Subject: Self-driving base for ward deliveries, framework tender

Dear design office,

I buy equipment for a group of public hospitals. Porters walk linen, meals and samples to the wards day and night. We want an autonomous mobile robot chassis: a bare self-driving base with a flat top for our own racks. The framework covers 400 a year. Bids are ranked on price after an acceptance test; we aim at €6,000 each, without a large tooling charge up front.

The racks weigh up to 100 kg laden. Their centre of mass lies up to 250 mm above the top and 120 mm fore or aft of its middle. They bolt down with six M8 screws: a pair 288 mm apart, 282 mm ahead of the middle; a pair 348 mm apart, 89 mm ahead; and a pair 348 mm apart, 269 mm behind. They draw 12 V and 37 V nominal.

The base may be 800 mm long, 550 mm wide, 450 mm high and 65 kg. It must turn on the spot inside a 1.0 m circle and run at 1 m/s, also up ramps of 1 in 12. Floors have hollows 15 mm deep and lift sills 10 mm high. It finds its way without floor markings and stops by itself before open stairs. At night we allow 55 dB(A) at 1 m.

It must work 16 hours between charges at a mean 120 W. Our docks press on two contacts at its tail, on the centre line: minus 166 mm and plus 186 mm above the floor, 42 V, 6 A.

An emergency stop button with contacts to IEC 60947-5-1 must cut drive power without software, and stop the laden base from 1 m/s within 0.5 m on the level. A rack's own button must be able to join that circuit. A porter must be able to push a dead base aside.

Our technicians change batteries and drive wheels with hand tools, and the rack has to stay on while they do.

Regards,
Head of equipment purchasing

**Design reasoning**

**What the corridor and the ramp ask for**

The base's pieces weigh about 55 kg. With leads and paint I budget 56 kg, so 156 kg rolls when laden. On a 1 in 12 ramp gravity pulls with 156 × 9.81 × 0.083 = 127 N. Rolling drag at 2% adds 31 N, so the drive must push 158 N. To stop from 1 m/s in 0.5 m, with 0.1 s lost to reaction, 0.4 m is left. That takes 1.25 m/s², or 195 N at the floor. At a friction of 0.5 the driven tyres must then carry at least 390 N.

**Where the drive wheels stand**

The base steers by the speed difference of two drive wheels. With their axle under the rear pair of rack screws, the front pair alone would sweep √(551² + 144²) = 570 mm, a 1.14 m circle. So the axle goes near the middle, 23 mm behind it, with a swivel castor at each corner. The front corners then sweep 415 mm, a circle of 830 mm.

**Keeping the tyres on the floor**

Six wheels on a rigid frame would lift the drive wheels in a hollow. Drive wheels on sprung arms of their own would have to keep 390 N on the tyres at all times. That is most of the empty base's 549 N, and leaves 159 N for four castors.

Instead a rocker on each side carries the drive wheel 181 mm ahead of its pivot and the rear castor's swivel 59 mm behind it. Payload on the pivot presses both down, so grip grows with load. At rest on a level floor a spring of 190 N ensures at least 190 × 106/181 = 111 N per tyre, however little the castor bears. I estimate 430 to 620 N on the two tyres together when laden, to be tested. The rocker swings 5 degrees down and 7 up, which follows a hollow of about 19 mm. Rubber buffers end the travel.

The rockers turn on one 20 mm shaft of C45 steel through both frame walls. At worst half the 156 kg, 765 N, acts at the tyre, 95 mm outboard of the lug. That gives 73 N m and 93 N/mm², against a yield of about 300. One through shaft lets left and right moments meet in it, so the thin walls take none.

**Quiet torque at 119 rpm**

A 160 mm wheel turns at 119 rpm at 1 m/s. The ramp asks 158 N × 0.08 m / 2 = 6.3 N m of each wheel. A small motor with a gearbox would whine at night, and only 76 mm lies between tyre and frame wall. I choose a frameless outer-rotor motor inside the hub, 7 N m rated and 20 N m peak, with no gears. The dual driver gives 15 A per channel.

The 17 mm axle is hollow for the motor lead. At the notch where it is clamped it carries at worst 765 N × 53 mm / 375 mm³ = 108 N/mm², about a third of C45's yield. The notch has square corners, so its fatigue life must still be worked out. A 6201 and a 6003 bearing carry the hub.

**Stopping without software**

A spring-applied brake of 10 N m sits on each motor and closes when current fails. Two give 20/0.08 = 250 N. With the load forward, grip limits this to 0.5 × 430 = 215 N, so the stop takes 156/(2 × 215) + 0.1 = 0.46 m. Each of the button's two contacts opens one of two motor relays in series. Both circuits pass through a socket under the deck, where a rack's button replaces a bridging plug. A switch in the tail releases the brakes for pushing.

**Two shifts from one pack**

16 h × 120 W is 1,920 Wh. The racks' 37 V means ten lithium-ion cells in series; eleven in parallel, rated at 52 Ah, make 1,924 Wh in 11 kg. The case of 286 × 150 × 168 mm holds 267 Wh per litre, more than iron phosphate packs of this size usually reach. Loading it from above would mean unbolting the rack, so it slides out astern between the frame walls, behind a door with four screws. The door also carries the charge contacts.

**A frame and skin for 400 a year**

The price and the wish for little tooling settle this. The frame is mild steel: mostly laser-cut, bent sheet of 2 and 3 mm and sawn square tube, MIG-welded; tabs and slots locate the walls and the front beam. A cast or pressed frame would need dies. Aluminium would save mass that the 65 kg limit does not ask for.

The rack screws enter weld nuts in two rails, which rest on three 25 mm cross tubes over five posts. All 1,000 N on the front tube, half at each rail's outer web, gives 500 N × 190 mm = 95 N m and about 77 N/mm². S235 carries that three times over.

The skin is vacuum-formed ABS with routed openings. Injection moulds for covers 700 mm long would cost far more than 400 sets a year can repay. Forming asks for draft, so the shell's sides lean by one degree. Hubs and hub covers, 800 of each a year, are gravity die-cast in A356 and turned; cutting a 134 mm hub from solid would waste most of the bar.

**Eyes in a slot**

The scanner stands in a slot between skirt and shell, which leaves it a fan of about 260 degrees. A depth camera above looks 35 degrees down for things below the scan plane. Four drop sensors watch for stairs; the front pair meets the floor about 520 mm ahead of the front castors, beyond the 460 mm stop.

**Leads that move with the wheels**

Each motor lead leaves the axle through a rubber sleeve and curves forward in a free loop to plugs under the base plate, so swinging only bends the loop. Hall and encoder wires are screened from the phases. The scanner's cables run along the middle.

**Building it and opening it again**

The welded frame takes springs, rockers, shaft and castors, then the finished motors from below. The scanner rises on its hatch. Driver and power board go on the shelves over the wheels. Skirt, waist and shell drop over the frame, followed by the carrier with the computer, the top frame and the deck. The battery and then its door come last. A drive wheel comes off from below with four M6 screws, three plugs and two cable ties; fuses need the deck off.

**Check against the brief**

- Payload 100 kg and rack screws: met. 12 V and 37 V: supplied at up to 2 A and 4 A; the racks' currents must be asked of the buyer.
- Size: met. The body is 704 × 470 mm, and 393 mm high over the stop button. Castors turned sideways reach 481 mm.
- Mass: met at the budgeted 56 kg, to be weighed again with the larger pack and the other additions, for which 9 kg are left.
- Turning circle: met, 830 mm.
- Speed and ramp: 6.3 of 7 N m used, on an assumed drag that must be measured before the motor is settled. Grip on the ramp with the load forward isn't shown: a start at 0.3 m/s² asks 158 + 47 = 205 N of 215 N, and the pull itself lightens the tyres. Their load must be worked out, springs or pivot changed if it falls short, and the grip tested, above all when starting after a reverse.
- Stop in 0.5 m: 0.46 m by calculation, to be tested. The limit takes a friction of 195/430 = 0.45, to be measured on the hospitals' floors; with less, the tyres need more load.
- Hollows of 15 mm: met, about 19 mm running ahead and 17 mm running astern.
- Sills of 10 mm: missed at a creep. I estimate 5 mm with the load in the middle and under 2 mm with it forward. Larger castors would not cure it: the height grows with their diameter, so 10 mm would take 190 mm castors in place of 95, and over 475 mm with the load forward. The controller must take sills nose first with a run-up: lifting all 156 kg by 10 mm takes 15 J of the 78 J held at 1 m/s, but what the blow costs, and whether a high load forward tips, must be tested.
- 16 hours: missed. 1,924/120 is 16.0 h with no reserve for ageing, and the 12 V converter shuts down at 31.5 V, before the cells are quite flat. The pack must grow; how far depends on what an aged one still gives down to 31.5 V, and bay and mass grow with it.
- Finding its way without markings: to be tested.
- Stairs: met by calculation on the level, to be tested. Down a 1 in 12 ramp the stop from 1 m/s would grow to about 1.0 m, so the controller must hold the base to 0.5 m/s there, from which it stops in about 0.3 m.
- Noise: to be tested.
- Dock contacts: met, at 166 and 186 mm, and fused at 7.5 A for the 6 A. A diode takes part of the 42 V; how full that leaves the pack has to be calculated.
- Stop circuit, and a rack's own button: met by the wiring; the button is bought with contacts certified to IEC 60947-5-1.
- Pushing: met while a fitted pack holds some charge for the switch; without that it is missed for a porter, and a technician must use the brakes' release screws. Both brakes need one shared hand release that a porter can hold open from outside, without power, while pushing, and that closes when let go; its room has to be worked out. It must also replace the switch, which latches and could let a base roll away down a ramp.
- Battery change under the rack: met. Wheel change under the rack: not yet met; the base must first be jacked up, and jacking points that keep it and its rack from tipping must be added to the model.
- Price: not costed, nor is the tooling; quotes for parts, forming tools and casting dies must come before a bid.

Three risks remain. The scanner is not a safety-rated type. One that is must replace it and open both motor relays when someone comes too near; it may need a taller slot, and will raise the price. Nothing looks for obstacles straight astern, so reversing is held to 0.3 m/s. A pressure-sensitive bumper at the tail, clear of the dock contacts, must open the relays too, and the base must reverse slowly enough to stop within the bumper's give. With a high load aft, peak torque could lift the nose, so the controller must hold its starts to 0.5 m/s² on the level and 0.3 m/s² on ramps; by calculation the nose stays down to 1.9 and 1.1 m/s².

The model that follows still lacks the new scanner, the bumper, the hand release, the larger pack and the jacking points. I hold back its release for all five, and until a laden base has crossed 10 mm sills: the first two protect people, and without the rest the base fails the brief.

design.py (build123d, millimetres) builds the pieces and their assembly, and ends with product, the parts list, where each made piece names the folder of its shop programs. Its other words: bodies: what moves as one, the first standing still; joins: how the copies of a body hold; joints: a tree, each at 0 in the pose drawn; stops: copies that meet at the end of a range; rolls: how it runs on the floor; springs: their two ends; order: each copy with the way it comes from, and how far; show: about six seconds of the product at work; along: threaded on before the wire is fixed; carries: the load of its use; yearly: how many are made in a year; spec: the ratings, loads, sizes and flows of such a product; drives: what moves each axis; tools: tool points with their payload; harnesses: wires and cables with their ends, holds and runs, cut to length. Part 1 of 4:

FILE: design.py
import math
from functools import cache

from build123d import *

# The nose points to -x, the robot's right to +y. Covers and frame pieces are drawn in the robot's own frame.

UP = (Align.CENTER, Align.CENTER, Align.MIN)
DOWN = (Align.CENTER, Align.CENTER, Align.MAX)
SIDES = (-1, 1)  # left, right

# ---------------------------------------------------------------- outline and covers
HALF_L, HALF_W = 352, 235
BOW_R, NOSE_CORNER_R, TAIL_CORNER_R = 1300, 38, 42
# A level of the skin: height, x of the nose, inset of sides and tail from the envelope
SKIRT_LOW, SKIRT_HIGH = (94, -351, 0), (140, -333, 0.9)
SILL_LOW, SILL_HIGH = (124, -338, 0.5), (143, -331, 2)
BAND_LOW, BAND_HIGH = (191, -335, 3.3), (201, -334.7, 3.6)  # flares a little for draft
SHELL_LOW, SHELL_HIGH = (201, -337, 3), (369, -352, 0)  # one degree of draft on the sides
SEAM_Z, SEAM_RISE = 131.5, 1.1  # the seam between skirt and sill trim climbs toward the tail, degrees
SHELL_T, SKIRT_T, TRIM_T, LINER_T = 2.5, 2.5, 2, 2
EDGE_R, INNER_R, WAIST_EDGE_R = 3, 1.3, 6  # formed edges, outside and inside; the waist's lies behind the band
LINER_NOSE, LINER_INSET = -329, 4
WAIST_INSET, WAIST_DRAFT = 7, 2  # the waist leans in to leave its tool
WAIST_FRONT, WAIST_ROOT = -96, -62  # the slot's back wall: at the side, at the spine
SPINE_NOSE, SPINE_HALF = -270, 17
FLOOR_Z = SILL_HIGH[0] + LINER_T
WAIST_TOP = BAND_HIGH[0] - TRIM_T
SHELF_Z = WAIST_TOP - LINER_T
FLANGE_INSET = 19  # inner edge of the sill trim's and the skirt's flanges
BAY_FRONT, BAY_REAR, BAY_HALF = -53, 329, 194  # opening through waist and shell
SPINE_SLOT_NOSE, SPINE_SLOT_HALF = -256, 11
NOTCH_HALF, NOTCH_X, NOTCH_LEAN = 50, -307, 35  # camera recess: its pane meets the band's lower edge at NOTCH_X
PANE_T = 2
LENS_XS, PORT_L, PORT_W = (-32.5, -11.5, 17.5, 32.5), 90, 13  # one slot for the imagers, projector and colour lens of a RealSense D435
PANE_FROM, PANE_TO = 1, 48  # along the slope
PORT_AT = 31
LIGHT_Z, LIGHT_H, LIGHT_POINT = 169, 28, 7.5
LIGHT_SPANS = ((-56, -26), (-15.5, 14.5), (25, 282))  # two chevrons and the bar, along their upper edge
WINDOW_R = 1.5  # cutter radius in the windows' corners
DECK_T, DECK_GAP = 3, 1  # the deck rests on the rails, clear of the shell
DECK_Z = SHELL_HIGH[0] + DECK_T
PAYLOAD_HOLES = [(x, s * y) for x, y in ((-282, 144), (-89, 174), (269, 174)) for s in SIDES]
ROUND_X, ROUND_D = -185, 44
DECK_SCREWS = [(ROUND_X, s * 59) for s in SIDES]
HATCH_X, HATCH_L, HATCH_W = 131, 95, 85
STOP_AT = (283, 144)
LIDAR_X, LIDAR_BASE, LIDAR_D, LIDAR_TOP = -298, 50, 42, 182
LIDAR_CUT = (54, 60)
DOOR_X, DOOR_HALF, DOOR_TOP, DOOR_R, DOOR_GAP = 344, 101, 315, 2.5, 1.5  # battery door in the tail: its inner face
SWITCH_Y, SOCKET_Y, SWITCH_Z = 168, 130, 167  # power button and charge socket in the waist's tail
PANEL_HOLE_D = 16.2
RELEASE_AT, RELEASE_HOLE_D = (135, 295), 16.25  # y and z of the brake release in the shell's tail
# Four drop sensors stand in the shell, outboard of the castors' tracks; the front pair looks down through the lidar slot.
# Their beams meet the floor 520 before the front castors and 650 behind the rear ones. With any permitted load and a friction of 0.5,
# the robot stops within 465 from 1 m/s ahead, and within 80 from its 0.3 m/s astern (655 from 1 m/s); all count 0.1 s to react.
DROP_BODY, DROP_HOLES, DROP_DIP = (16, 14, 18), [(3.5, s * 5.5) for s in SIDES], 22
NOSE_DROP_X, NOSE_DROP_Y, TAIL_DROP_Y, TAIL_DROP_Z = -229, 192, 182, 240  # middle of a sensor's two holes
DROP_SLOT, DROP_SLOT_AHEAD, DROP_WINDOW_D = (66, 22), 18, 22  # the beams' ways out
DROP_WINDOWS = [(s * TAIL_DROP_Y, TAIL_DROP_Z - 12) for s in SIDES]


def plan(nose, inset):
    """The robot's outline: bowed nose, straight sides and tail, round corners."""
    w, tail, r = HALF_W - inset, HALF_L - inset, BOW_R - inset
    shoulder = nose + r - math.sqrt(r * r - w * w)
    with BuildSketch(mode=Mode.PRIVATE) as outline:
        with BuildLine():
            Polyline((shoulder, -w), (tail, -w), (tail, w), (shoulder, w))
            ThreePointArc((shoulder, w), (nose, 0), (shoulder, -w))
        make_face()
        fillet(outline.vertices().group_by(Axis.X)[0], NOSE_CORNER_R - inset)
        fillet(outline.vertices().group_by(Axis.X)[-1], TAIL_CORNER_R - inset)
    return outline.sketch


def skin(low, high, wall=0):
    """The solid between two levels, less a wall."""
    lean = math.hypot(1, (high[1] - low[1]) / (high[0] - low[0]))
    return Solid.make_loft([Pos(0, 0, z) * plan(nose + wall * lean, inset + wall).wire() for z, nose, inset in (low, high)], ruled=True)


def level(low, high, z):
    """The level at height z on the slope through two others."""
    return tuple(a + (b - a) * (z - low[0]) / (high[0] - low[0]) for a, b in zip(low, high))


SEAM = Plane.XY.offset(SEAM_Z).rotated((0, -SEAM_RISE, 0))
# The pane's outer face: x across the robot, y up the slope, z the way the camera looks
PANE = Plane((NOTCH_X, 0, BAND_LOW[0]), (0, -1, 0), (-math.cos(math.radians(NOTCH_LEAN)), 0, -math.sin(math.radians(NOTCH_LEAN))))
PORT = PANE.from_local_coords((0, PORT_AT, -PANE_T - SHELL_T / 2))


def skirt_body(wall=0, past=0):
    with BuildPart(mode=Mode.PRIVATE) as body:
        add(skin(level(SKIRT_LOW, SKIRT_HIGH, SKIRT_LOW[0] - past), SKIRT_HIGH, wall))
        split(bisect_by=SEAM.offset(-wall), keep=Keep.BOTTOM)
        fillet(body.faces().sort_by(Axis.Z)[-1].edges(), INNER_R if wall else EDGE_R)
    return body.part


def flange_opening(nose):
    """What is routed out of the skirt and the sill trim: all but a flange, which the lidar notches."""
    with BuildSketch(mode=Mode.PRIVATE) as opening:
        add(plan(nose + FLANGE_INSET, FLANGE_INSET))
        with Locations((LIDAR_X + 1, 0)):
            RectangleRounded(*LIDAR_CUT, 3.5)
    return opening.sketch


def jamb_notch():
    """Lets the flanges of skirt and sill trim down past the battery door's jambs."""
    with BuildSketch(mode=Mode.PRIVATE) as notch:
        with Locations((DOOR_X + 1, 0)):
            RectangleRounded(FLANGE_INSET, 2 * (DOOR_HALF + 6), 6.5, align=(Align.MAX, Align.CENTER))
    return notch.sketch


def make_skirt():
    with BuildPart() as skirt:
        add(skirt_body())
        add(skirt_body(SKIRT_T, 1), mode=Mode.SUBTRACT)
        extrude(SEAM * (flange_opening(SILL_LOW[1]) + jamb_notch()), 2 * SKIRT_T, both=True, mode=Mode.SUBTRACT)
    return skirt.part


def sill_body(wall=0, past=0):
    with BuildPart(mode=Mode.PRIVATE) as body:
        add(skin(level(SILL_LOW, SILL_HIGH, SILL_LOW[0] - past), level(SILL_LOW, SILL_HIGH, SILL_HIGH[0] - wall), wall))
        fillet(body.faces().sort_by(Axis.Z)[-1].edges(), INNER_R if wall else EDGE_R)
    return body.part


def make_sill_trim():
    with BuildPart() as trim:
        add(sill_body())
        add(sill_body(TRIM_T, 1), mode=Mode.SUBTRACT)
        split(bisect_by=SEAM, keep=Keep.TOP)
        extrude(flange_opening(SILL_HIGH[1]) + jamb_notch(), DECK_Z, mode=Mode.SUBTRACT)
    return trim.part


def waist_plan(inset):
    """The waist: closed behind, swept back to the lidar's fan in front, with a spine that hides the front post."""
    w, tail = HALF_W - WAIST_INSET, HALF_L - WAIST_INSET
    with BuildSketch(mode=Mode.PRIVATE) as outline:
        with BuildLine():
            half = [(SPINE_NOSE + SPINE_HALF, SPINE_HALF), (WAIST_ROOT, SPINE_HALF), (WAIST_FRONT, w), (tail, w)]
            Polyline(*[(x, -y) for x, y in half], *half[::-1])
            ThreePointArc(half[0], (SPINE_NOSE, 0), (half[0][0], -SPINE_HALF))
        make_face()
        for x, r in ((tail, TAIL_CORNER_R - WAIST_INSET), (WAIST_ROOT, 15), (WAIST_FRONT, 8)):
            fillet([v for v in outline.vertices() if abs(v.X - x) < 0.001], r)
        if inset:
            offset(amount=-inset)
    return outline.sketch


def waist_inset(z):
    return (z - FLOOR_Z) * math.tan(math.radians(WAIST_DRAFT))


def waist_body(wall=0, past=0):
    with BuildPart(mode=Mode.PRIVATE) as body:
        loft([Pos(0, 0, z) * waist_plan(waist_inset(z) + wall).face() for z in (FLOOR_Z - 1 - past, WAIST_TOP - wall)], ruled=True)
        fillet(body.faces().sort_by(Axis.Z)[-1].edges(), WAIST_EDGE_R - wall)
    return body.part


def bay_opening():
    with BuildSketch(mode=Mode.PRIVATE) as opening:
        with Locations(((BAY_FRONT + BAY_REAR) / 2, 0)):
            RectangleRounded(BAY_REAR - BAY_FRONT, 2 * BAY_HALF, 10)
        with Locations((SPINE_SLOT_NOSE / 2, 0)):
            RectangleRounded(-SPINE_SLOT_NOSE, 2 * SPINE_SLOT_HALF, 6)
    return opening.sketch


def door_opening():
    """Through the tails of waist and shell, seen from behind."""
    with BuildSketch(mode=Mode.PRIVATE) as opening:
        with Locations((0, DOOR_TOP + DOOR_GAP)):
            RectangleRounded(2 * (DOOR_HALF + DOOR_GAP), DOOR_TOP - SILL_LOW[0], DOOR_R + DOOR_GAP, align=(Align.CENTER, Align.MAX))
    return opening.sketch


def drop_slots():
    """Through the shell's floor and the band's web."""
    with BuildSketch(mode=Mode.PRIVATE) as slots:
        with Locations(*[(NOSE_DROP_X - DROP_SLOT_AHEAD, s * NOSE_DROP_Y) for s in SIDES]):
            RectangleRounded(*DROP_SLOT, 3)
    return slots.sketch


def lidar_opening():
    with BuildSketch(mode=Mode.PRIVATE) as opening:
        with Locations((LIDAR_X - 7.5, 0)):
            RectangleRounded(LIDAR_CUT[0] + 14, LIDAR_CUT[1], 6.5)
    return opening.sketch


def light_windows(play=0):
    """Two chevrons and the bar, pointing forward, about the light's centre line."""
    with BuildSketch(mode=Mode.PRIVATE) as windows:
        for a, b in LIGHT_SPANS:
            a, b, h = a + play, b - play, LIGHT_H / 2 - play
            Polygon((a, h), (a - LIGHT_POINT, 0), (a, -h), (b, -h), (b - LIGHT_POINT, 0), (b, h), align=None)
        fillet(windows.vertices(), WINDOW_R + 0.1)
    return windows.sketch


COVER_SCREWS = [(x, s * 204) for s in SIDES for x in (-20, 105, 230)]
COVER_HOLE_D = 5.5


def make_slot_liner():
    with BuildPart() as liner:
        extrude(Pos(0, 0, SILL_HIGH[0]) * plan(LINER_NOSE, LINER_INSET), LINER_T)
        add(waist_body())
        add(waist_body(LINER_T, LINER_T), mode=Mode.SUBTRACT)
        extrude(Pos(0, 0, LIGHT_Z) * bay_opening(), DECK_Z, mode=Mode.SUBTRACT)
        extrude(lidar_opening(), LIGHT_Z, mode=Mode.SUBTRACT)
        for s in SIDES:
            extrude(Plane.XZ.offset(s * HALF_W) * Pos(0, LIGHT_Z) * light_windows(), 15, both=True, mode=Mode.SUBTRACT)
        with BuildSketch(Plane.YZ.offset(BAY_REAR)):
            add(door_opening())
            with Locations((SWITCH_Y, SWITCH_Z), (SOCKET_Y, SWITCH_Z)):
                Circle(PANEL_HOLE_D / 2)
        extrude(amount=HALF_L - BAY_REAR, mode=Mode.SUBTRACT)
        with Locations(Plane.XY.offset(WAIST_TOP)), Locations(*COVER_SCREWS):
            Hole(COVER_HOLE_D / 2, 5)
    return liner.part


def band_body(wall=0, past=0):
    with BuildPart(mode=Mode.PRIVATE) as body:
        add(skin(level(BAND_LOW, BAND_HIGH, BAND_LOW[0] - past), level(BAND_LOW, BAND_HIGH, BAND_HIGH[0] - wall), wall))
        fillet(body.faces().sort_by(Axis.Z)[-1].edges(), INNER_R if wall else EDGE_R)
    return body.part


def band_opening():
    with BuildSketch(mode=Mode.PRIVATE) as opening:
        add(bay_opening())
        with Locations((-HALF_L, 0)):
            RectangleRounded(2 * (HALF_L + NOTCH_X + 5), 2 * NOTCH_HALF + 2, 3.5)
        with Locations((BAY_REAR, 0)):
            RectangleRounded(3 * (HALF_L - BAY_REAR), 2 * (DOOR_HALF + DOOR_GAP), 3.5)
        add(drop_slots())
    return opening.sketch


def make_band_trim():
    """The bright band under the shell; its web roofs the lidar slot."""
    with BuildPart() as band:
        add(band_body())
        add(band_body(TRIM_T, 1), mode=Mode.SUBTRACT)
        extrude(band_opening(), DECK_Z, mode=Mode.SUBTRACT)
        with Locations(Plane.XY.offset(BAND_HIGH[0])), Locations(*COVER_SCREWS):
            Hole(COVER_HOLE_D / 2, 5)
    return band.part


def camera_recess(wall):
    with BuildPart(mode=Mode.PRIVATE) as recess:
        with BuildSketch(Plane.XZ) as section:
            w = NOTCH_HALF + wall
            Polygon((-w, 0), (w, 0), (w + 3, 40), (-w - 3, 40), align=None)
            fillet(section.vertices().group_by(Axis.Y)[0], 4.6 if wall else 2)
        extrude(amount=80, both=True)
    return PANE.offset(-PANE_T - wall) * recess.part


def camera_port():
    """Seen from below; on the slanted wall it is 19 high."""
    with BuildSketch(mode=Mode.PRIVATE) as port:
        with Locations((PORT.X, 0)):
            SlotOverall(PORT_L, PORT_W, rotation=90)
    return port.sketch


def shell_body(wall=0, past=0):
    with BuildPart(mode=Mode.PRIVATE) as body:
        add(skin(level(SHELL_LOW, SHELL_HIGH, SHELL_LOW[0] + wall), level(SHELL_LOW, SHELL_HIGH, SHELL_HIGH[0] + past), wall))
        fillet(body.faces().sort_by(Axis.Z)[0].edges(), 1.7 if wall else EDGE_R)
        add(camera_recess(wall), mode=Mode.SUBTRACT)
        if wall:
            fillet(body.edges(Select.NEW), 2.1)
    return body.part


def make_shell():
    with BuildPart() as shell:
        add(shell_body())
        add(shell_body(SHELL_T, 1), mode=Mode.SUBTRACT)
        split(bisect_by=Plane.XY.offset(SHELL_HIGH[0] - DECK_GAP), keep=Keep.BOTTOM)
        extrude(bay_opening(), DECK_Z, mode=Mode.SUBTRACT)
        extrude(camera_port(), PORT.Z + PORT_W, mode=Mode.SUBTRACT)
        extrude(drop_slots(), DECK_Z, mode=Mode.SUBTRACT)
        with BuildSketch(Plane.YZ.offset(BAY_REAR)):
            add(door_opening())
            with Locations(*DROP_WINDOWS):
                Circle(DROP_WINDOW_D / 2)
            with Locations(RELEASE_AT):
                Circle(RELEASE_HOLE_D / 2)
        extrude(amount=HALF_L - BAY_REAR, mode=Mode.SUBTRACT)
        with Locations(Plane.XY.offset(SHELL_LOW[0])), Locations(*COVER_SCREWS):
            Hole(COVER_HOLE_D / 2, 5)
    return shell.part


def make_camera_window():
    with BuildPart() as pane:
        with BuildSketch():
            with Locations((0, (PANE_FROM + PANE_TO) / 2)):
                RectangleRounded(2 * NOTCH_HALF - 4, PANE_TO - PANE_FROM, 1)
        extrude(amount=-PANE_T)
    return pane.part


def make_deck():
    with BuildPart() as deck:
        with BuildSketch(Plane.XY.offset(SHELL_HIGH[0])):
            add(plan(*SHELL_HIGH[1:]))
            with Locations((ROUND_X, 0)):
                Circle(ROUND_D / 2, mode=Mode.SUBTRACT)
            with Locations((HATCH_X, 0)):
                RectangleRounded(HATCH_L, HATCH_W, 2, mode=Mode.SUBTRACT)
            with Locations(*PAYLOAD_HOLES):
                Circle(9 / 2, mode=Mode.SUBTRACT)
            with Locations(STOP_AT):  # 16 mm panel hole to IEC 60947-5-1
                Circle(PANEL_HOLE_D / 2, mode=Mode.SUBTRACT)
        extrude(amount=DECK_T)
        with Locations(Plane.XY.offset(DECK_Z)), Locations(*DECK_SCREWS):
            CounterSinkHole(4.5 / 2, 9 / 2, counter_sink_angle=90)
    return deck.part


LENS_T, LENS_LAND, LENS_H, LENS_FROM, LENS_TO = 5.5, 2.5, 36, -70, 288
STRIP_W, STRIP_T, STRIP_SUNK, STRIP_FROM, STRIP_TO = 10, 4, 2.5, -60, 280
BOSS_L, BOSS_W, BOSS_H, BOSS_SCREW = 30, 17, 12, 10
SENSOR_BOSS_L = 24
SENSOR_BOSS_HOLES = [Vector(along, 0).rotate(Axis.Z, -DROP_DIP) for _, along in DROP_HOLES]


def make_light_lens():
    """Its three lands stand in the waist's windows; the LED strip lies in the channel behind."""
    with BuildPart() as lens:
        with Locations(((LENS_FROM + LENS_TO) / 2, 0)):
            Box(LENS_TO - LENS_FROM, LENS_H, LENS_T, align=DOWN)
        extrude(light_windows(0.4), LENS_LAND)
        with Locations(((LENS_FROM + LENS_TO) / 2, 0, -LENS_T)):
            Box(LENS_TO - LENS_FROM, STRIP_W + 1, STRIP_SUNK, align=UP, mode=Mode.SUBTRACT)
    return lens.part


def make_cover_boss():
    """Bonded inside shell and skirt, in a jig that holds the four by their brass inserts."""
    with BuildPart() as boss:
        with Locations((0, BOSS_SCREW - BOSS_W / 2)):
            Box(BOSS_L, BOSS_W, BOSS_H, align=DOWN)
        Hole(5 / 2)
    return boss.part


def make_sensor_boss():
    """Bonded inside the shell, in a jig; its two brass inserts set a drop sensor's dip."""
    with BuildPart() as boss:
        Box(SENSOR_BOSS_L, BOSS_W, BOSS_H)
        with Locations(*SENSOR_BOSS_HOLES):
            Hole(4 / 2)
    return boss.part


# ---------------------------------------------------------------- running gear
WHEEL_X, WHEEL_Y, WHEEL_R, TYRE_W = 23, 180, 80, 46
CASTOR_XS, CASTOR_Y, CASTOR_R, CASTOR_W, CASTOR_H, TRAIL = (-248, 263), 158, 47.5, 32, 125, 35
CASTOR_HOLES = [(u * 22.5, v * 36.5) for u in SIDES for v in SIDES]  # top plate 64 x 92
# The payload's centre of mass may lie 120 off the deck's middle and 250 above it.
# A rocker on each side carries the drive wheel and the rear castor. Its pivot lies over 100 behind the laden body's centre, so that the nose stays down
# to 1.9 m/s2 or 11 degrees; a spring presses the drive wheel down, and the tyres bear 360 N empty and 430 to 620 N laden.
PIVOT_X, PIVOT_Z = 204, 110
SWING = (-5, 7)  # degrees: the drive wheel follows a hollow of 19 and a hump of 27

# ---------------------------------------------------------------- frame
THIN, THICK = 2, 3  # sheet gauges; each bends on a radius of its own thickness
BASE_Z, BASE_NOSE, BASE_INSET = 100, -343, 6
BEAM_W, BEAM_HALF = 104, 205
BEAM_Z = CASTOR_H + THICK
SWEEP_R = 62  # kept clear round each swivel at the base plate
WALL_Y, WALL_LOW = 81, 138
SHAFT_D, LUG_L, LUG_H, LUG_T = 20, 50, 36, 8
KEEL_FROM, KEEL_TO, KEEL_HALF, KEEL_EAR = -70, PIVOT_X - LUG_L / 2, WALL_Y + 3, 12  # between the rockers the base plate is narrow
TAB_L, TAB_H, TAB_PLAY = 20, 2.5, 0.4  # tabs locate front beam and walls in the base plate for welding
BEAM_TABS = [(CASTOR_XS[0] + (BEAM_W - THICK) / 2, s * 62) for s in SIDES]
WALL_TABS = (-45, 150)
SHELF_FROM, SHELF_TO, SHELF_Y = -32, 243, 214
TUBE, TUBE_WALL, CAP_T = 20, 2, 8
POST_XS = (-240, -18, 255)
RAIL_IN, RAIL_OUT, RAIL_H, RAIL_FROM, RAIL_TO = 130, 190, 25, -300, 290
RAIL_Z = SHELL_HIGH[0] - RAIL_H
CROSS, FOOT_T = 25, 5  # the cross tubes stand on welded feet, and have no hole between the rails
CAP_L, POST_SCREW_OFF = 40, 21  # caps and feet reach aft, and are screwed together beside the tubes
CROSS_Z = RAIL_Z - CROSS
POST_Z = CROSS_Z - FOOT_T
SHORT_POSTS = [(POST_XS[0], 0)] + [(POST_XS[2], s * (WALL_Y + TUBE / 2)) for s in SIDES]
LONG_POSTS = [(POST_XS[1], s * (WALL_Y - THIN - TUBE / 2)) for s in SIDES]
POST_SCREWS = [(x + POST_SCREW_OFF, y) for x, y in SHORT_POSTS + LONG_POSTS]
CROSS_HALF = 229
CARRIER_Z = 212
CARRIER_STUDS = [(-196, 0), (-150, 0), (POST_XS[1], -40), (POST_XS[1], 40)]
STIFFENER_X = -46
WELD_NUT_HOLE = 10.6  # takes the pilot of a DIN 929 M8 nut
STUB_L, STUB_W, STUB_H, STUB_HOLE = 43, 35, 10, 28
SPRING_X, SPRING_Y, SPRING_HOLE_D = 98, WALL_Y + STUB_HOLE, 10
BRACKET_W, BRACKET_OUT, BRACKET_H = 48, 46, 42
SKIRT_XS, RIB_OFF, RIB_LOW = (-160, 160), BOSS_L / 2 + THIN, 148
LEAD_WAY_W, LEAD_WAY_Y, LEAD_WAY_H = 48, 46, 18  # the motor lead rises into it with the wheel
SKIRT_SCREWS = [(x, s * (HALF_W - level(SKIRT_LOW, SKIRT_HIGH, BASE_Z + BOSS_H)[2] - SKIRT_T - BOSS_SCREW)) for s in SIDES for x in SKIRT_XS]
SHELL_SCREW_Y = HALF_W - level(SHELL_LOW, SHELL_HIGH, CROSS_Z - BOSS_H)[2] - SHELL_T - BOSS_SCREW
SHELL_SCREWS = [(x, s * SHELL_SCREW_Y) for s in SIDES for x in POST_XS[::2]]
FLOAT_HOLE_D = 6.5  # for the flanged M4 screws of skirt and shell, whose bosses may stray 1.2
GROMMETS, GROMMET_D = [(-165, s * 52) for s in SIDES], 40
LIDAR_Z, LIDAR_PITCH = BASE_Z - THICK, 40
LIDAR_SOCKETS, LIDAR_SOCKET_Z = {"power": 13, "scan": -5}, 11
WELL_X, WELL_L, WELL_W, WELL_LAP = -266, 118, 54, 10  # lidar and plugs come out downward through this opening
WELL_SCREWS = [(WELL_X + u * 44, v * (WELL_W + WELL_LAP) / 2) for u in SIDES for v in SIDES]
LIDAR_SCREWS = [(LIDAR_X + u * LIDAR_PITCH / 2, v * LIDAR_PITCH / 2) for u in SIDES for v in SIDES]
LIDAR_WAY = (10, 90, 13)  # low, to leave the flange its depth under the front post
BATTERY_X, BATTERY_Z, BATTERY = 22, SILL_HIGH[0] + 3, (286, 150, 168)
BATTERY_REAR = BATTERY_X + BATTERY[0]
PAD_W, PAD_T = 24, 3
RUNNER, RUNNER_Y = (285, 25, 1), 58
FOAM_T, FOAM_GAP = 10, 7  # drawn free; strap and door squeeze it by 30 %
SIDE_FOAM_T = 4.5  # drawn free; the pack slides past their slick faces
TRAY_Z = BATTERY_Z - RUNNER[2] - THIN
JAMB_TOP = 255
DOOR_SCREWS = [(s * 92, z) for s in SIDES for z in (162, JAMB_TOP - 10)]
STRAP_X, STRAP_W, STRAP_SCREW_Y = 224, 30, 98
STRAP_Z = BATTERY_Z + BATTERY[2] + FOAM_GAP
DRIVER_AT, DRIVER = (58, -142), (150, 97, 31)
DRIVER_SCREWS = [(DRIVER_AT[0] + u * 70, DRIVER_AT[1] + v * 32) for u in SIDES for v in SIDES]
COMPUTER_AT, COMPUTER = (-155, -80), (130, 100, 42)
COMPUTER_SCREWS = [(COMPUTER_AT[0] + u * 55, COMPUTER_AT[1] + v * 56) for u in SIDES for v in SIDES]
BOARD_T, STANDOFF_H = 1.6, 10
POWER_AT, POWER_BOARD = (110, 144), (180, 90)
POWER_HOLES = [(x, v * 40) for x in (-85, 10, 85) for v in SIDES]
CONTROL_AT, CONTROL_BOARD = (-150, 90), (110, 84)
CONTROL_HOLES = [(-50, -37), (-50, 37), (50, -37), (46, 37)]  # one hole is offset, so that it fits one way only
CAMERA, CAMERA_BACK, CAMERA_PITCH = (90, 25, 25), 32, 45
CAMERA_THREAD = 3  # a RealSense D435 takes its two M3 screws no deeper
LUG_SCREWS = [(HATCH_X - 35, s * 22) for s in SIDES]
PAYLOAD_SOCKETS = {"power": (168, 10, 9.6), "data": (168, -18, 18)}  # x, y, width
LOOP_AT, LOOP_W = (128, 0), 7.4  # socket of the payload's stop loop
DOCK_Z, DOCK_W, DOCK_H, DOCK_T, DOCK_SCREW_Y = 176, 120, 40, 12, 53  # charge contacts in the door
DOCK_LAND_W, DOCK_LAND_H = 90, 4  # the holder's land stands out through the door


def bent(points, t):
    """The section of a bent sheet: one face runs through the points, the metal lies to its left."""
    face = [Vector(p) for p in points]
    normals = [Vector(a.Y - b.Y, b.X - a.X).normalized() for a, b in zip(face, face[1:])]
    pairs = list(zip(normals[:1] + normals, normals + normals[-1:]))
    other = [p + (m + n) * (t / (1 + m.dot(n))) for p, (m, n) in zip(face, pairs)]
    with BuildSketch(mode=Mode.PRIVATE) as section:
        Polygon(*face, *other[::-1], align=None)
        for p, q, (m, n) in list(zip(face, other, pairs))[1:-1]:
            for corner, r in zip((q, p) if m.cross(n).Z > 0 else (p, q), (t, 2 * t)):
                fillet(section.vertices().sort_by_distance(corner)[0], r)
    return section.sketch


def make_base_plate():
    with BuildPart() as base:
        with BuildSketch(Plane.XY.offset(BASE_Z)):
            add(plan(BASE_NOSE, BASE_INSET))
            for s in SIDES:
                with Locations((CASTOR_XS[0] + SWEEP_R - 100, s * (CASTOR_Y - SWEEP_R + 100))):
                    RectangleRounded(200, 200, 8, mode=Mode.SUBTRACT)  # castor well
                with Locations((KEEL_FROM + HALF_L, s * (KEEL_HALF + 100))):
                    RectangleRounded(2 * HALF_L, 200, 8, mode=Mode.SUBTRACT)  # the rocker goes in from below
                with Locations(*[(x, s * (WALL_Y - THIN - TAB_PLAY / 2 + 5)) for x in WALL_TABS]):
                    Rectangle(TAB_L + TAB_PLAY, 10, mode=Mode.SUBTRACT)
                with Locations((WHEEL_X, s * (LEAD_WAY_Y + 50))):
                    RectangleRounded(LEAD_WAY_W, 100, 12, mode=Mode.SUBTRACT)
            with Locations(*BEAM_TABS):
                Rectangle(THICK + TAB_PLAY, TAB_L + TAB_PLAY, mode=Mode.SUBTRACT)
            with Locations(*GROMMETS):
                Circle(GROMMET_D / 2, mode=Mode.SUBTRACT)
            with Locations(*SKIRT_SCREWS[::2]):
                Circle(FLOAT_HOLE_D / 2, mode=Mode.SUBTRACT)
            with Locations((WELL_X, 0)):
                RectangleRounded(WELL_L, WELL_W, 4, mode=Mode.SUBTRACT)
            with Locations((KEEL_TO, 0)):
                Rectangle(HALF_L, 2 * HALF_W, align=(Align.MIN, Align.CENTER), mode=Mode.SUBTRACT)
                Rectangle(KEEL_EAR, 2 * (WALL_Y + LUG_T), align=(Align.MAX, Align.CENTER))  # the pivot lugs butt against these ears
            with Locations(*WELL_SCREWS):
                Circle(3 / 2, mode=Mode.SUBTRACT)  # M3
        extrude(amount=-THICK)
    return base.part


def make_front_beam():
    x = CASTOR_XS[0]
    a, b = x - BEAM_W / 2, x + BEAM_W / 2
    with BuildPart() as beam:
        extrude(Plane.XZ * bent([(b, BASE_Z), (b, BEAM_Z), (a, BEAM_Z), (a, BASE_Z)], THICK), BEAM_HALF, both=True)
        with Locations((0, 0, BASE_Z)), Locations(*BEAM_TABS):
            Box(THICK, TAB_L, TAB_H, align=DOWN)
        with Locations(*[(x, s * CASTOR_Y, BEAM_Z) for s in SIDES]), Locations(*CASTOR_HOLES):
            Hole(WELD_NUT_HOLE / 2)
        with BuildSketch():
            with Locations((LIDAR_X, 0)):
                RectangleRounded(LIDAR_BASE + 8, LIDAR_BASE + 8, 3)
        extrude(amount=BEAM_Z, mode=Mode.SUBTRACT)
        with Locations((b, 0, BASE_Z)):
            Box(*LIDAR_WAY, align=UP, mode=Mode.SUBTRACT)
    return beam.part


def side_wall():
    """The right wall, with its shelf over the wheel and the jamb of the battery door."""
    front, edge, step = CASTOR_XS[0] + BEAM_W / 2, BAY_FRONT + 3, SHELF_Z - 4 * THIN
    lug_low, beam_front, beam_rear, jamb = PIVOT_Z - LUG_H / 2, POST_XS[2] - TUBE / 2, POST_XS[2] + TUBE / 2, DOOR_X - 20
    with BuildPart(mode=Mode.PRIVATE) as wall:
        extrude(Plane.YZ * bent([(SHELF_Y, SHELF_Z), (WALL_Y - THIN, SHELF_Z), (WALL_Y - THIN, lug_low)], THIN), HALF_L, both=True)
        with BuildSketch(Plane.XZ):
            Polygon((front, BASE_Z), (KEEL_TO, BASE_Z), (KEEL_TO, lug_low), (KEEL_TO + LUG_L, lug_low), (beam_front, BEAM_Z - TUBE), (beam_front, BEAM_Z), (beam_rear, BEAM_Z),
                    (beam_rear, step), (SHELF_TO, step), (SHELF_TO, SHELF_Z), (SHELF_FROM, SHELF_Z),
                    (SHELF_FROM, step), (edge, step - 18), (edge - 12, WALL_LOW), (front + 50, WALL_LOW), (front, BEAM_Z - 2 * THICK), align=None)
            with Locations((PIVOT_X, PIVOT_Z)):
                Circle(SHAFT_D / 2 + 1, mode=Mode.SUBTRACT)
            with Locations((WHEEL_X, BASE_Z)):
                RectangleRounded(LEAD_WAY_W, 2 * LEAD_WAY_H, 12, mode=Mode.SUBTRACT)
        extrude(amount=-HALF_W, mode=Mode.INTERSECT)
        with BuildSketch(Plane.XZ.offset(-WALL_Y)):
            Polygon((beam_rear, BEAM_Z), (jamb, TRAY_Z), (jamb, JAMB_TOP), (beam_rear, step), align=None)
        extrude(amount=THIN)
        extrude(Pos(0, 0, TRAY_Z) * bent([(jamb, WALL_Y - THIN), (DOOR_X, WALL_Y - THIN), (DOOR_X, DOOR_HALF)], THIN), JAMB_TOP - TRAY_Z, dir=(0, 0, 1))
        with Locations(*[(x, WALL_Y - THIN / 2, BASE_Z) for x in WALL_TABS]):
            Box(TAB_L, THIN, TAB_H, align=DOWN)
        with Locations(*[(x, y, SHELF_Z) for x, y in COVER_SCREWS if y > 0]):
            Hole(5.4 / 2, THIN)
        with Locations(Plane.YZ.offset(DOOR_X)), Locations(*DOOR_SCREWS[2:]):
            Hole(5.4 / 2, THIN)
        with Locations((STRAP_X, STRAP_SCREW_Y, SHELF_Z)):
            Hole(8.7 / 2, THIN)
    return wall.part


def make_right_wall():
    with BuildPart() as wall:
        add(side_wall())
        with Locations((*POWER_AT, SHELF_Z)), Locations(*POWER_HOLES):
            Hole(4.2 / 2, THIN)
    return wall.part


def make_left_wall():
    with BuildPart() as wall:
        mirror(side_wall(), about=Plane.XZ)
        with Locations((0, 0, SHELF_Z)), Locations(*DRIVER_SCREWS):
            Hole(5.4 / 2, THIN)
    return wall.part


def square_tube(length, size=TUBE):
    """Along x, about its middle."""
    with BuildPart(mode=Mode.PRIVATE) as tube:
        with BuildSketch(Plane.YZ):
            RectangleRounded(size, size, 3)
            RectangleRounded(size - 2 * TUBE_WALL, size - 2 * TUBE_WALL, 1, mode=Mode.SUBTRACT)
        extrude(amount=length / 2, both=True)
    return tube.part


SHORT_POST_L, LONG_POST_L = POST_Z - CAP_T - BEAM_Z, POST_Z - CAP_T - BASE_Z
BACKBONE_L, BACKBONE_X = POST_XS[1] - POST_XS[0] - TUBE, (POST_XS[0] + POST_XS[1]) / 2
TIE_L = 2 * LONG_POSTS[1][1] - TUBE
REAR_BEAM_L = 2 * (WALL_Y + TUBE)
HEAD_HOLE_D = 12  # passes a screw's head and its driver


def make_rear_beam():
    return square_tube(REAR_BEAM_L)


def make_short_post():
    return square_tube(SHORT_POST_L)


def make_long_post():
    return square_tube(LONG_POST_L)


def make_backbone():
    return square_tube(BACKBONE_L)


def make_post_tie():
    return square_tube(TIE_L)


def make_deck_stiffener():
    return square_tube(2 * RAIL_IN)


def make_pivot_lug():
    """Welded outside a wall; the two are reamed in line. A set screw from below keeps the shaft from turning."""
    with BuildPart() as lug:
        with BuildSketch():
            RectangleRounded(LUG_L, LUG_H, 2)
        extrude(amount=LUG_T / 2, both=True)
        Hole(SHAFT_D / 2)
        with Locations(Plane.XZ.offset(LUG_H / 2)):
            Hole(5 / 2, LUG_H / 2)  # M5
    return lug.part


def make_stop_bar():
    """Stands out over a rocker's end, at a post, and carries a buffer."""
    with BuildPart() as bar:
        Box(STUB_L, STUB_W, STUB_H, align=(Align.MIN, Align.CENTER, Align.MIN))
        with Locations((STUB_HOLE, 0)):
            Hole(8 / 2)  # M8
    return bar.part


def make_spring_bracket():
    """Welded into the corner of wall and shelf; it stands out along y, over a rocker's spring."""
    w = BRACKET_W / 2
    with BuildPart() as bracket:
        extrude(Plane.XZ * bent([(w, -BRACKET_H), (w, 0), (-w, 0), (-w, -BRACKET_H)], THIN), BRACKET_OUT, both=True)
        with BuildSketch(Plane.YZ):
            Polygon((0, -BRACKET_H), (8, -BRACKET_H), (BRACKET_OUT, -12), (BRACKET_OUT, 0), (4, 0), (4, -5), (0, -9), align=None)
        extrude(amount=w, both=True, mode=Mode.INTERSECT)
        with Locations((0, SPRING_Y - WALL_Y)):
            Hole(SPRING_HOLE_D / 2)
    return bracket.part


def make_skirt_rib():
    """Props the shelf, reaches over the rocker and carries the skirt on its foot."""
    top, edge, toe, heel = SHELF_Z - THIN, SHELF_Y - 2, HALF_W - BASE_INSET, SHELF_Y - 18
    with BuildPart() as rib:
        extrude(Plane.XZ * bent([(12, BASE_Z), (-RIB_OFF, BASE_Z), (-RIB_OFF, top)], THIN), HALF_W, both=True)
        with BuildSketch(Plane.YZ):
            Polygon((WALL_Y, RIB_LOW), (heel - 40, RIB_LOW), (heel, BASE_Z + BOSS_H), (heel, BASE_Z - THIN), (toe, BASE_Z - THIN), (toe, BASE_Z + BOSS_H),
                    (edge, BASE_Z + 2 * BOSS_H), (edge, top), (WALL_Y + 5, top), (WALL_Y, top - 5), align=None)
        extrude(amount=2 * RIB_OFF, both=True, mode=Mode.INTERSECT)
        with Locations((0, SKIRT_SCREWS[-1][1], BASE_Z)):
            Hole(FLOAT_HOLE_D / 2, THIN)
    return rib.part


def make_cross_tube():
    with BuildPart() as tube:
        add(square_tube(2 * CROSS_HALF, CROSS))
        with Locations(*[(s * SHELL_SCREW_Y, 0, CROSS / 2) for s in SIDES]):
            CounterBoreHole(FLOAT_HOLE_D / 2, HEAD_HOLE_D / 2, CROSS / 2)
    return tube.part


def post_plate(thickness, hole):
    """One jig plate drills the post caps and the tube feet, each after its frame is welded."""
    with BuildPart(mode=Mode.PRIVATE) as plate:
        with BuildSketch():
            with Locations(((CAP_L - TUBE) / 2, 0)):
                RectangleRounded(CAP_L, TUBE, 3)
        extrude(amount=-thickness)
        with Locations((POST_SCREW_OFF, 0)):
            Hole(hole / 2)
    return plate.part


def make_post_cap():
    return post_plate(CAP_T, 6)  # M6


def make_tube_foot():
    return post_plate(FOOT_T, 7)


def make_right_rail():
    top = SHELL_HIGH[0]
    with BuildPart() as rail:
        extrude(Plane.YZ.offset(RAIL_FROM) * bent([(RAIL_OUT, RAIL_Z), (RAIL_OUT, top), (RAIL_IN, top), (RAIL_IN, RAIL_Z)], THIN), RAIL_TO - RAIL_FROM, dir=(1, 0, 0))
        with Locations(*[(x, y, top) for x, y in PAYLOAD_HOLES if y > 0]):
            Hole(WELD_NUT_HOLE / 2, THIN)
        with BuildSketch():  # room for the stop button
            with Locations((STOP_AT[0], STOP_AT[1] - 5)):
                RectangleRounded(32, 42, 3)
        extrude(amount=top, mode=Mode.SUBTRACT)
    return rail.part


def make_left_rail():
    with BuildPart() as rail:
        mirror(make_right_rail(), about=Plane.XZ)
    return rail.part


def make_deck_bridge():
    top, a, b = SHELL_HIGH[0], ROUND_X - 50, ROUND_X + 38
    with BuildPart() as bridge:
        extrude(Plane.XZ * bent([(b, top - 18), (b, top), (a, top), (a, top - 18)], THIN), RAIL_IN, both=True)
        with Locations((ROUND_X, 0, top)):
            Hole(ROUND_D / 2 + 2, THIN)
        with Locations((*POST_SCREWS[0], top)):
            Hole(HEAD_HOLE_D / 2, THIN)
        with Locations((0, 0, top)), Locations(*DECK_SCREWS):
            Hole(5.4 / 2, THIN)
    return bridge.part


def make_socket_tray():
    """A closed pan under the deck's opening: its ends are seam-welded to the rails, and the sockets are bedded in sealant."""
    top, a, b = SHELL_HIGH[0] - 1, HATCH_X - 76, HATCH_X + 60
    with BuildPart() as tray:
        extrude(Plane.XZ * bent([(a, top), (a, RAIL_Z), (b, RAIL_Z), (b, top)], THIN), RAIL_IN, both=True)
        with BuildSketch(Plane.XY.offset(RAIL_Z)):
            with Locations(*LUG_SCREWS):
                Circle(5.4 / 2)
            for x, y, w in PAYLOAD_SOCKETS.values():  # Mini-Fit panel cut-outs
                with Locations((x, y)):
                    Rectangle(10, w + 0.4)
            with Locations(LOOP_AT):  # Micro-Fit panel cut-out
                Rectangle(LOOP_W + 0.4, LOOP_W + 0.4)
        extrude(amount=THIN, mode=Mode.SUBTRACT)
    return tray.part


def make_socket_well():
    """Stands on the socket tray, and lines the sides and the back of the deck's opening."""
    front, rear, w = HATCH_X - HATCH_L / 2, HATCH_X + HATCH_L / 2 + 1, HATCH_W / 2 + 1
    with BuildPart() as well:
        extrude(Pos(0, 0, RAIL_Z + THIN) * bent([(front, w), (rear, w), (rear, -w), (front, -w)], THIN), RAIL_H - THIN - DECK_GAP, dir=(0, 0, 1))
    return well.part


def make_deck_lug():
    """Spot-welded under the deck; its screws are reached through the rectangular opening."""
    x = HATCH_X - HATCH_L / 2 - 2 * THIN
    with BuildPart() as lug:
        extrude(Plane.XZ * bent([(x - 18, SHELL_HIGH[0] - THIN), (x, SHELL_HIGH[0] - THIN), (x, RAIL_Z + THIN), (x + 26, RAIL_Z + THIN)], THIN), 32, both=True)
        with Locations((0, 0, RAIL_Z)), Locations(*LUG_SCREWS):
            Hole(5 / 2, 3 * THIN)
    return lug.part


def make_battery_tray():
    front = BATTERY_X - FOAM_GAP - THIN
    with BuildPart() as tray:
        extrude(Plane.XZ * bent([(front, TRAY_Z + 30), (front, TRAY_Z), (DOOR_X - 2 * THIN, TRAY_Z)], THIN), WALL_Y - THIN, both=True)
    return tray.part


def make_battery_door():
    """Its foot reaches into the bay, and presses the pack forward through a pad."""
    lip, outside, wing = BATTERY_REAR + PAD_T, DOOR_X + THIN, BATTERY_Z + 2 * THIN + 1
    with BuildPart() as door:
        extrude(Plane.XZ * bent([(lip, BATTERY_Z + 2 * THIN + PAD_W), (lip, BATTERY_Z), (outside, BATTERY_Z), (outside, DOOR_TOP)], THIN), DOOR_HALF, both=True)
        with BuildSketch(Plane.YZ):
            with Locations((0, wing)):
                RectangleRounded(2 * DOOR_HALF, DOOR_TOP - wing, DOOR_R, align=(Align.CENTER, Align.MIN))
                Rectangle(BATTERY[1], 2 * PAD_W)
        extrude(amount=HALF_L, mode=Mode.INTERSECT)
        with Locations(*[(lip, s * (BATTERY[1] + DOOR_HALF) / 2) for s in SIDES]):
            Box(4 * THIN, DOOR_HALF, DOOR_TOP, align=UP, mode=Mode.SUBTRACT)
        with BuildSketch(Plane.YZ.offset(DOOR_X)):
            with Locations((0, DOCK_Z)):
                Rectangle(DOCK_LAND_W + 1, DOCK_H + 1)
            with Locations(*[(s * DOCK_SCREW_Y, DOCK_Z) for s in SIDES]):
                Circle(4.5 / 2)
            with Locations(*DOOR_SCREWS):
                Circle(COVER_HOLE_D / 2)
        extrude(amount=THIN, mode=Mode.SUBTRACT)
    return door.part


def make_battery_pad():
    with BuildPart() as pad:
        with BuildSketch():
            RectangleRounded(PAD_W, BATTERY[1] - 10, 3)
        extrude(amount=PAD_T)
    return pad.part


def make_battery_strap():
    top, w, foot = STRAP_Z, BATTERY[1] / 2 + 2, STRAP_SCREW_Y + 12
    with BuildPart() as strap:
        extrude(Plane.YZ.offset(STRAP_X) * bent([(-foot, SHELF_Z), (-w, SHELF_Z), (-w, top), (w, top), (w, SHELF_Z), (foot, SHELF_Z)], THICK), STRAP_W / 2, both=True)
        with Locations(*[(STRAP_X, s * STRAP_SCREW_Y, SHELF_Z) for s in SIDES]):
            Hole(7 / 2, THICK)
    return strap.part


CAMERA_SEAT = PANE.offset(-CAMERA_BACK)


def make_carrier():
    """Carries computer and control board; its tongue sets the camera's angle."""
    lean = math.radians(NOTCH_LEAN)
    tip, rear, front = CAMERA_SEAT.from_local_coords((0, PORT_AT + 13)), POST_XS[1] + TUBE / 2, POST_XS[0] + 12
    heel = tip.X + (tip.Z - CARRIER_Z) * math.tan(lean)
    with BuildPart() as carrier:
        extrude(Plane.XZ * bent([(tip.X, tip.Z), (heel, CARRIER_Z), (rear, CARRIER_Z)], THIN), 148, both=True)
        with BuildSketch():
            with Locations(*[(front - 60, s * 105) for s in SIDES]):
                RectangleRounded(120, 120, 8)
            with Locations((POST_XS[0] + (CAP_L - TUBE) / 2, 0)):
                RectangleRounded(CAP_L + 4, TUBE + 4, 3)
            with Locations(*[(x + 5, y) for x, y in LONG_POSTS]):
                RectangleRounded(TUBE + 14, TUBE + 4, 3)
        extrude(amount=DECK_Z, mode=Mode.SUBTRACT)
        with Locations((0, 0, CARRIER_Z)):
            with Locations(*CARRIER_STUDS):
                Hole(6.5 / 2, THIN)
            with Locations(*COMPUTER_SCREWS):
                Hole(5.4 / 2, THIN)
            with Locations(CONTROL_AT), Locations(*CONTROL_HOLES):
                Hole(4.2 / 2, THIN)
        with Locations(CAMERA_SEAT), Locations(*[(s * CAMERA_PITCH / 2, PORT_AT) for s in SIDES]):
            Hole(3.4 / 2, THIN + 1)
    return carrier.part


def make_lidar_hatch():
    """Carries the lidar and shuts its well from below."""
    with BuildPart() as hatch:
        with BuildSketch(Plane.XY.offset(LIDAR_Z)):
            with Locations((WELL_X, 0)):
                RectangleRounded(WELL_L + WELL_LAP, WELL_W + 2 * WELL_LAP, 6)
            with Locations(*LIDAR_SCREWS, *WELL_SCREWS):
                Circle(3.6 / 2, mode=Mode.SUBTRACT)
        extrude(amount=-THIN)
    return hatch.part


# The dock's plates lie one above the other and differ by 2 in length
PLATE_LENGTHS, PLATE_W, PLATE_T, PLATE_OFF, PLATE_PITCH, PLATE_SUNK = (80, 78), 12, 3, 10, 60, 4
# Each screw clamps plate, brass sleeve, ring terminal and spring washer, metal on metal; the holder lies between plate and flange with 0.1 of play
SLEEVE_D, SLEEVE_BORE, SLEEVE_L, SLEEVE_FLANGE_D, SLEEVE_FLANGE_T = 6.9, 3.2, DOCK_T - PLATE_SUNK + 0.1, 10, 2
SLEEVE_HOLE_D = 7.2


def make_dock_holder():
    with BuildPart() as holder:
        with BuildSketch():
            RectangleRounded(DOCK_W, DOCK_H, 5)
        extrude(amount=-DOCK_T)
        with BuildSketch():
            for s, length in zip(SIDES, PLATE_LENGTHS):
                with Locations((0, s * PLATE_OFF)):
                    RectangleRounded(length + 0.4, PLATE_W + 0.4, 3.7)
        extrude(amount=-PLATE_SUNK, mode=Mode.SUBTRACT)
        with GridLocations(DOCK_W + DOCK_LAND_W, 0, 2, 1):
            Box(DOCK_W, DOCK_H, DOCK_LAND_H, align=DOWN, mode=Mode.SUBTRACT)
        with GridLocations(PLATE_PITCH, 2 * PLATE_OFF, 2, 2):
            Hole(SLEEVE_HOLE_D / 2)
        with GridLocations(2 * DOCK_SCREW_Y, 0, 2, 1):
            Hole(5 / 2)
    return holder.part


def make_plate_sleeve():
    with BuildPart() as sleeve:
        Cylinder(SLEEVE_D / 2, SLEEVE_L, align=UP)
        chamfer(sleeve.edges().sort_by(Axis.Z)[-1], 0.3)
        Cylinder(SLEEVE_FLANGE_D / 2, SLEEVE_FLANGE_T, align=DOWN)
        Hole(SLEEVE_BORE / 2)
    return sleeve.part


def charge_plate(length):
    with BuildPart(mode=Mode.PRIVATE) as plate:
        with BuildSketch():
            RectangleRounded(length, PLATE_W, 3.5)
        extrude(amount=-PLATE_T)
        with GridLocations(PLATE_PITCH, 0, 2, 1):
            CounterSinkHole(3.4 / 2, 6.8 / 2, counter_sink_angle=90)
    return plate.part


def make_minus_plate():
    return charge_plate(PLATE_LENGTHS[0])


def make_plus_plate():
    return charge_plate(PLATE_LENGTHS[1])


# ---------------------------------------------------------------- rockers, drawn about the tube's middle plane
ARM_Y, ARM_W, ARM_H, ARM_FROM, ARM_TO = WALL_Y + STUB_HOLE, 30, 30, -36, PIVOT_X - 8
SEAT_T, SEAT_FROM = 8, 160
SEAT_NECK = PIVOT_X + 8  # up to here the castor seat stays inboard of the pivot tube's end, clear of the bush's flange and its press tool
AXLE_D, AXLE_FLAT = 17, 7
AXLE_SEAT_W, AXLE_SEAT_Z = 36, WHEEL_R + AXLE_FLAT
PIVOT_TUBE_D, PIVOT_TUBE_L = 30, 58
BUSH_D, BUSH_L, BUSH_FLANGE, THRUST_T = 23, 15, 1.5, 1  # ISO 3547 flanged bush, on a DIN 988 shim
PIVOT_TUBE_Y = WALL_Y + LUG_T + THRUST_T + BUSH_FLANGE + PIVOT_TUBE_L / 2
SHAFT_PLAY, END_PLAY = 0.04, 0.2  # the shims are chosen at assembly for the end play
GROOVE_D, GROOVE_W = 19, 1.3  # for circlip DIN 471 20 x 1.2
GROOVE_Y = PIVOT_TUBE_Y + PIVOT_TUBE_L / 2 + BUSH_FLANGE + END_PLAY + THRUST_T
SHAFT_HALF = 157
BUFFER_D, BUFFER_TIP_D, BUFFER_H = 30, 25, 15

SPRING_D, SPRING_WIRE, SPRING_COILS, SPRING_FREE = 30, 3.5, 9, 85  # 9.1 N/mm: 190 N as it stands, 105 in a hollow and 310 on a hump
SPRING_SEAT_D, SPRING_SEAT_T, SPRING_PILOT_D, SPRING_PILOT_H = 32, 2, 22.4, 7
SPRING_PEG_D, SPRING_PEG_L = SPRING_HOLE_D + 0.1, 1.8
SPRING_LOW, SPRING_HIGH = PIVOT_Z + ARM_H / 2 + SPRING_SEAT_T, SHELF_Z - 2 * THIN - SPRING_SEAT_T
CLAMP_L, CLAMP_W, CLAMP_UNDER, CLAMP_GAP, CLAMP_MOUTH, CLAMP_SUNK = 65, 38, 17, 0.3, 12, 6
CLAMP_SCREWS = [(u * 14, v * 10) for u in SIDES for v in SIDES]
CLAMP_DOWELS, DOWEL_D, DOWEL_L, DOWEL_HOLE_D = [(u * 14, 0) for u in SIDES], 4, 16, 4.1  # they hold the toe within 0.2 degrees
BRAKE_SCREW_R = 26


def buffer_z(x, top, angle):
    """Height of the seat of the buffer at x, which meets the rocker's face at height top when it has swung by angle."""
    reach = abs(x - PIVOT_X) + BUFFER_TIP_D / 2
    return PIVOT_Z + (top - PIVOT_Z + reach * math.sin(math.radians(abs(angle)))) / math.cos(math.radians(angle)) + BUFFER_H


FRONT_BUFFER = (POST_XS[1], ARM_Y, buffer_z(POST_XS[1], PIVOT_Z + ARM_H / 2, SWING[1]))
REAR_BUFFER_X = POST_XS[2] + TUBE / 2 + STUB_HOLE
REAR_BUFFER = (REAR_BUFFER_X, WALL_Y + STUB_W / 2, buffer_z(REAR_BUFFER_X, CASTOR_H + SEAT_T, SWING[0]))


def make_rocker():
    with BuildPart() as rocker:
        with BuildSketch(Plane.YZ.offset(ARM_FROM)):
            with Locations((0, PIVOT_Z)):
                RectangleRounded(ARM_W, ARM_H, 3)
                RectangleRounded(ARM_W - 2 * TUBE_WALL, ARM_H - 2 * TUBE_WALL, 1, mode=Mode.SUBTRACT)
        extrude(amount=ARM_TO - ARM_FROM)
        with Locations(Plane.XZ), Locations((PIVOT_X, PIVOT_Z)):  # coped to the pivot tube
            Hole((PIVOT_TUBE_D + 0.2) / 2)
        with Locations((SPRING_X, 0, PIVOT_Z + ARM_H / 2)):
            Hole(SPRING_HOLE_D / 2, TUBE_WALL)
    return rocker.part


def make_castor_seat():
    """The right one; turned over, it is the left. It is welded to the rocker and along the back of the pivot tube, and its tongue reaches round the post to the rear buffer."""
    x, y, w, tongue = CASTOR_XS[1], CASTOR_Y - ARM_Y, ARM_W / 2, WALL_Y + 4 - ARM_Y
    a, b = REAR_BUFFER_X - BUFFER_D / 2, REAR_BUFFER_X + BUFFER_D / 2 + 2
    tube_end = PIVOT_TUBE_Y + PIVOT_TUBE_L / 2 - ARM_Y
    with BuildPart() as seat:
        with BuildSketch() as outline:
            Polygon((SEAT_FROM, -w), (x - 43, -w), (x - 27, -4), (a, -4), (a, tongue), (b, tongue), (b, 4), (x + 33, 24), (x + 33, y + 46), (x - 33, y + 46),
                    (SEAT_NECK, tube_end), (SEAT_FROM, w), align=None)
            fillet(outline.vertices().filter_by(lambda v: v.X > PIVOT_X), 7)
        extrude(amount=SEAT_T / 2, both=True)
        with Locations((x, y)), Locations(*CASTOR_HOLES):
            Hole(8 / 2)  # M8
    return seat.part


def make_axle_seat():
    """Lies in the axle's notch, which sets the track; its dowels set the clamp, and so the toe."""
    with BuildPart() as seat:
        with BuildSketch():
            RectangleRounded(CLAMP_L - 15, AXLE_SEAT_W, 2)
        extrude(amount=SEAT_T)
        with Locations(*CLAMP_SCREWS):
            Hole(6 / 2)  # M6
        with Locations(*CLAMP_DOWELS):
            Hole((DOWEL_D - 0.02) / 2)
    return seat.part


def make_pivot_tube():
    with BuildPart() as tube:
        Cylinder(PIVOT_TUBE_D / 2, PIVOT_TUBE_L)
        Hole(BUSH_D / 2)
        chamfer(tube.edges().filter_by(GeomType.CIRCLE).group_by(SortBy.RADIUS)[0], 1)
    return tube.part


def make_rocker_spring():
    """Its ends are closed."""
    with BuildPart() as spring:
        Cylinder(SPRING_D / 2, SPRING_HIGH - SPRING_LOW, align=UP)
        Hole(SPRING_D / 2 - SPRING_WIRE)
    return spring.part


def make_spring_seat():
    """Its peg is pressed into rocker or bracket, and its pilot stands in the spring's end."""
    with BuildPart() as seat:
        Cylinder(SPRING_PILOT_D / 2, SPRING_PILOT_H, align=UP)
        chamfer(seat.edges().sort_by(Axis.Z)[-1], 2)
        Cylinder(SPRING_SEAT_D / 2, SPRING_SEAT_T, align=DOWN)
        Cylinder(SPRING_PEG_D / 2, SPRING_SEAT_T + SPRING_PEG_L, align=DOWN)
        chamfer(seat.edges().sort_by(Axis.Z)[0], 0.3)
    return seat.part


def make_pivot_shaft():
    """Runs through both walls, so that they take no bending; pushed across, it lets a rocker down."""
    with BuildPart() as shaft:
        Cylinder((SHAFT_D - SHAFT_PLAY) / 2, 2 * SHAFT_HALF)
        chamfer(shaft.edges().filter_by(GeomType.CIRCLE), 1)
        with BuildSketch(Plane.XY.offset(GROOVE_Y), Plane.XY.offset(-GROOVE_Y - GROOVE_W)):
            Circle(SHAFT_D / 2)
            Circle(GROOVE_D / 2, mode=Mode.SUBTRACT)
        extrude(amount=GROOVE_W, mode=Mode.SUBTRACT)
    return shaft.part


def make_axle_clamp():
    """Draws the axle's flat up against its seat, and carries the brake; the gap keeps the screws' force on the axle. They take 4 N m, from below."""
    with BuildPart() as clamp:
        with Locations((0, 0, -CLAMP_UNDER)):
            Box(CLAMP_L, CLAMP_W, CLAMP_UNDER + AXLE_FLAT - CLAMP_GAP, align=UP)
        with Locations(Plane.XZ):
            Hole(AXLE_D / 2)
        Box(CLAMP_MOUTH, CLAMP_W, AXLE_D, align=UP, mode=Mode.SUBTRACT)
        for s in SIDES:  # lead-in
            with Locations(Plane((0, s * CLAMP_W / 2, 0), z_dir=(0, -s, 0))):
                Cone(AXLE_D / 2 + 0.5, AXLE_D / 2 - 0.5, 1, align=UP, mode=Mode.SUBTRACT)
        with Locations(Location((0, 0, -CLAMP_UNDER), (180, 0, 0))), Locations(*CLAMP_SCREWS):
            CounterBoreHole(6.6 / 2, 11 / 2, CLAMP_SUNK)
        with Locations(*CLAMP_DOWELS):
            Hole(DOWEL_HOLE_D / 2)
        with Locations(Plane.XZ.offset(CLAMP_W / 2)), GridLocations(2 * BRAKE_SCREW_R, 0, 2, 1):
            CounterBoreHole(5.5 / 2, 9.5 / 2, CLAMP_SUNK)
    return clamp.part


# ---------------------------------------------------------------- hub motor: z along the axle, outward from the middle of the tyre
RIM_R, TYRE_EDGE_R = 67, 5
STEP_R, STEP_Z, NAVE_R, NAVE_Z = 53, 32, 21, 37
STEP_EDGE_R, NAVE_EDGE_R = 3, 2
RIM_Z = TYRE_W / 2
ROTOR_R, ROTOR_FROM, ROTOR_TO, MAGNET_R, POLES = 56, -14, 16, 53, 30
STATOR_R, STATOR_BORE_R, STACK_FROM, STACK_TO, SLOTS = 50, 32, -10, 14, 27
OUTER_BEARING, OUTER_BEARING_Z = (12, 32, 10), 22  # 6201
INNER_BEARING, INNER_BEARING_Z = (17, 35, 10), -33  # 6003
BEARING_TIGHT = 0.02  # seats bored within 0.01: the outer rings turn under the load and are pressed in with retaining compound
BEARING_SLIP = 0.01  # the inner rings stand still and slide on
SHIM_T = 0.3  # behind the hub bearing, chosen at assembly to leave 0.1 of end play; drawn without play
HUB_JOURNAL_R, COVER_JOURNAL_R = (OUTER_BEARING[0] - BEARING_SLIP) / 2, (INNER_BEARING[0] - BEARING_SLIP) / 2
HUB_SEAT_R, COVER_SEAT_R = (OUTER_BEARING[1] - BEARING_TIGHT) / 2, (INNER_BEARING[1] - BEARING_TIGHT) / 2
COVER_T, COVER_SCREW_R, COVER_SCREW_N, COVER_THREAD = 4, 61, 6, 11
AXLE_END, AXLE_NECK, AXLE_BODY_D, AXLE_BORE_D = -93, -37, 22, 10
FLAT_Z, FLAT_L = ARM_Y - WHEEL_Y, AXLE_SEAT_W + 0.3
BOSS_R, SQUARE, SQUARE_TO = 26, 44, -29  # the cover's boss drives the brake disc by four flats
BRAKE_D, BRAKE_FROM, BRAKE_TO = 92, FLAT_Z + CLAMP_W / 2, -RIM_Z - COVER_T - 1
DISC_D, DISC_Z, DISC_T = 78, -34, 4
CLOCK_D, CLOCK_L, CLOCK_Z, CLOCK_OUT = 3, 8, 9, 1.4  # a dowel in the carrier enters the notch in the stator's bore
WIRE_SLOT_Z, WIRE_SLOT_L, WIRE_SLOT_W = -10, 20, 8
SPIDER_D, SPIDER_FROM, SPIDER_TO, SPIDER_TIGHT = 18, 4, 20, 0.03
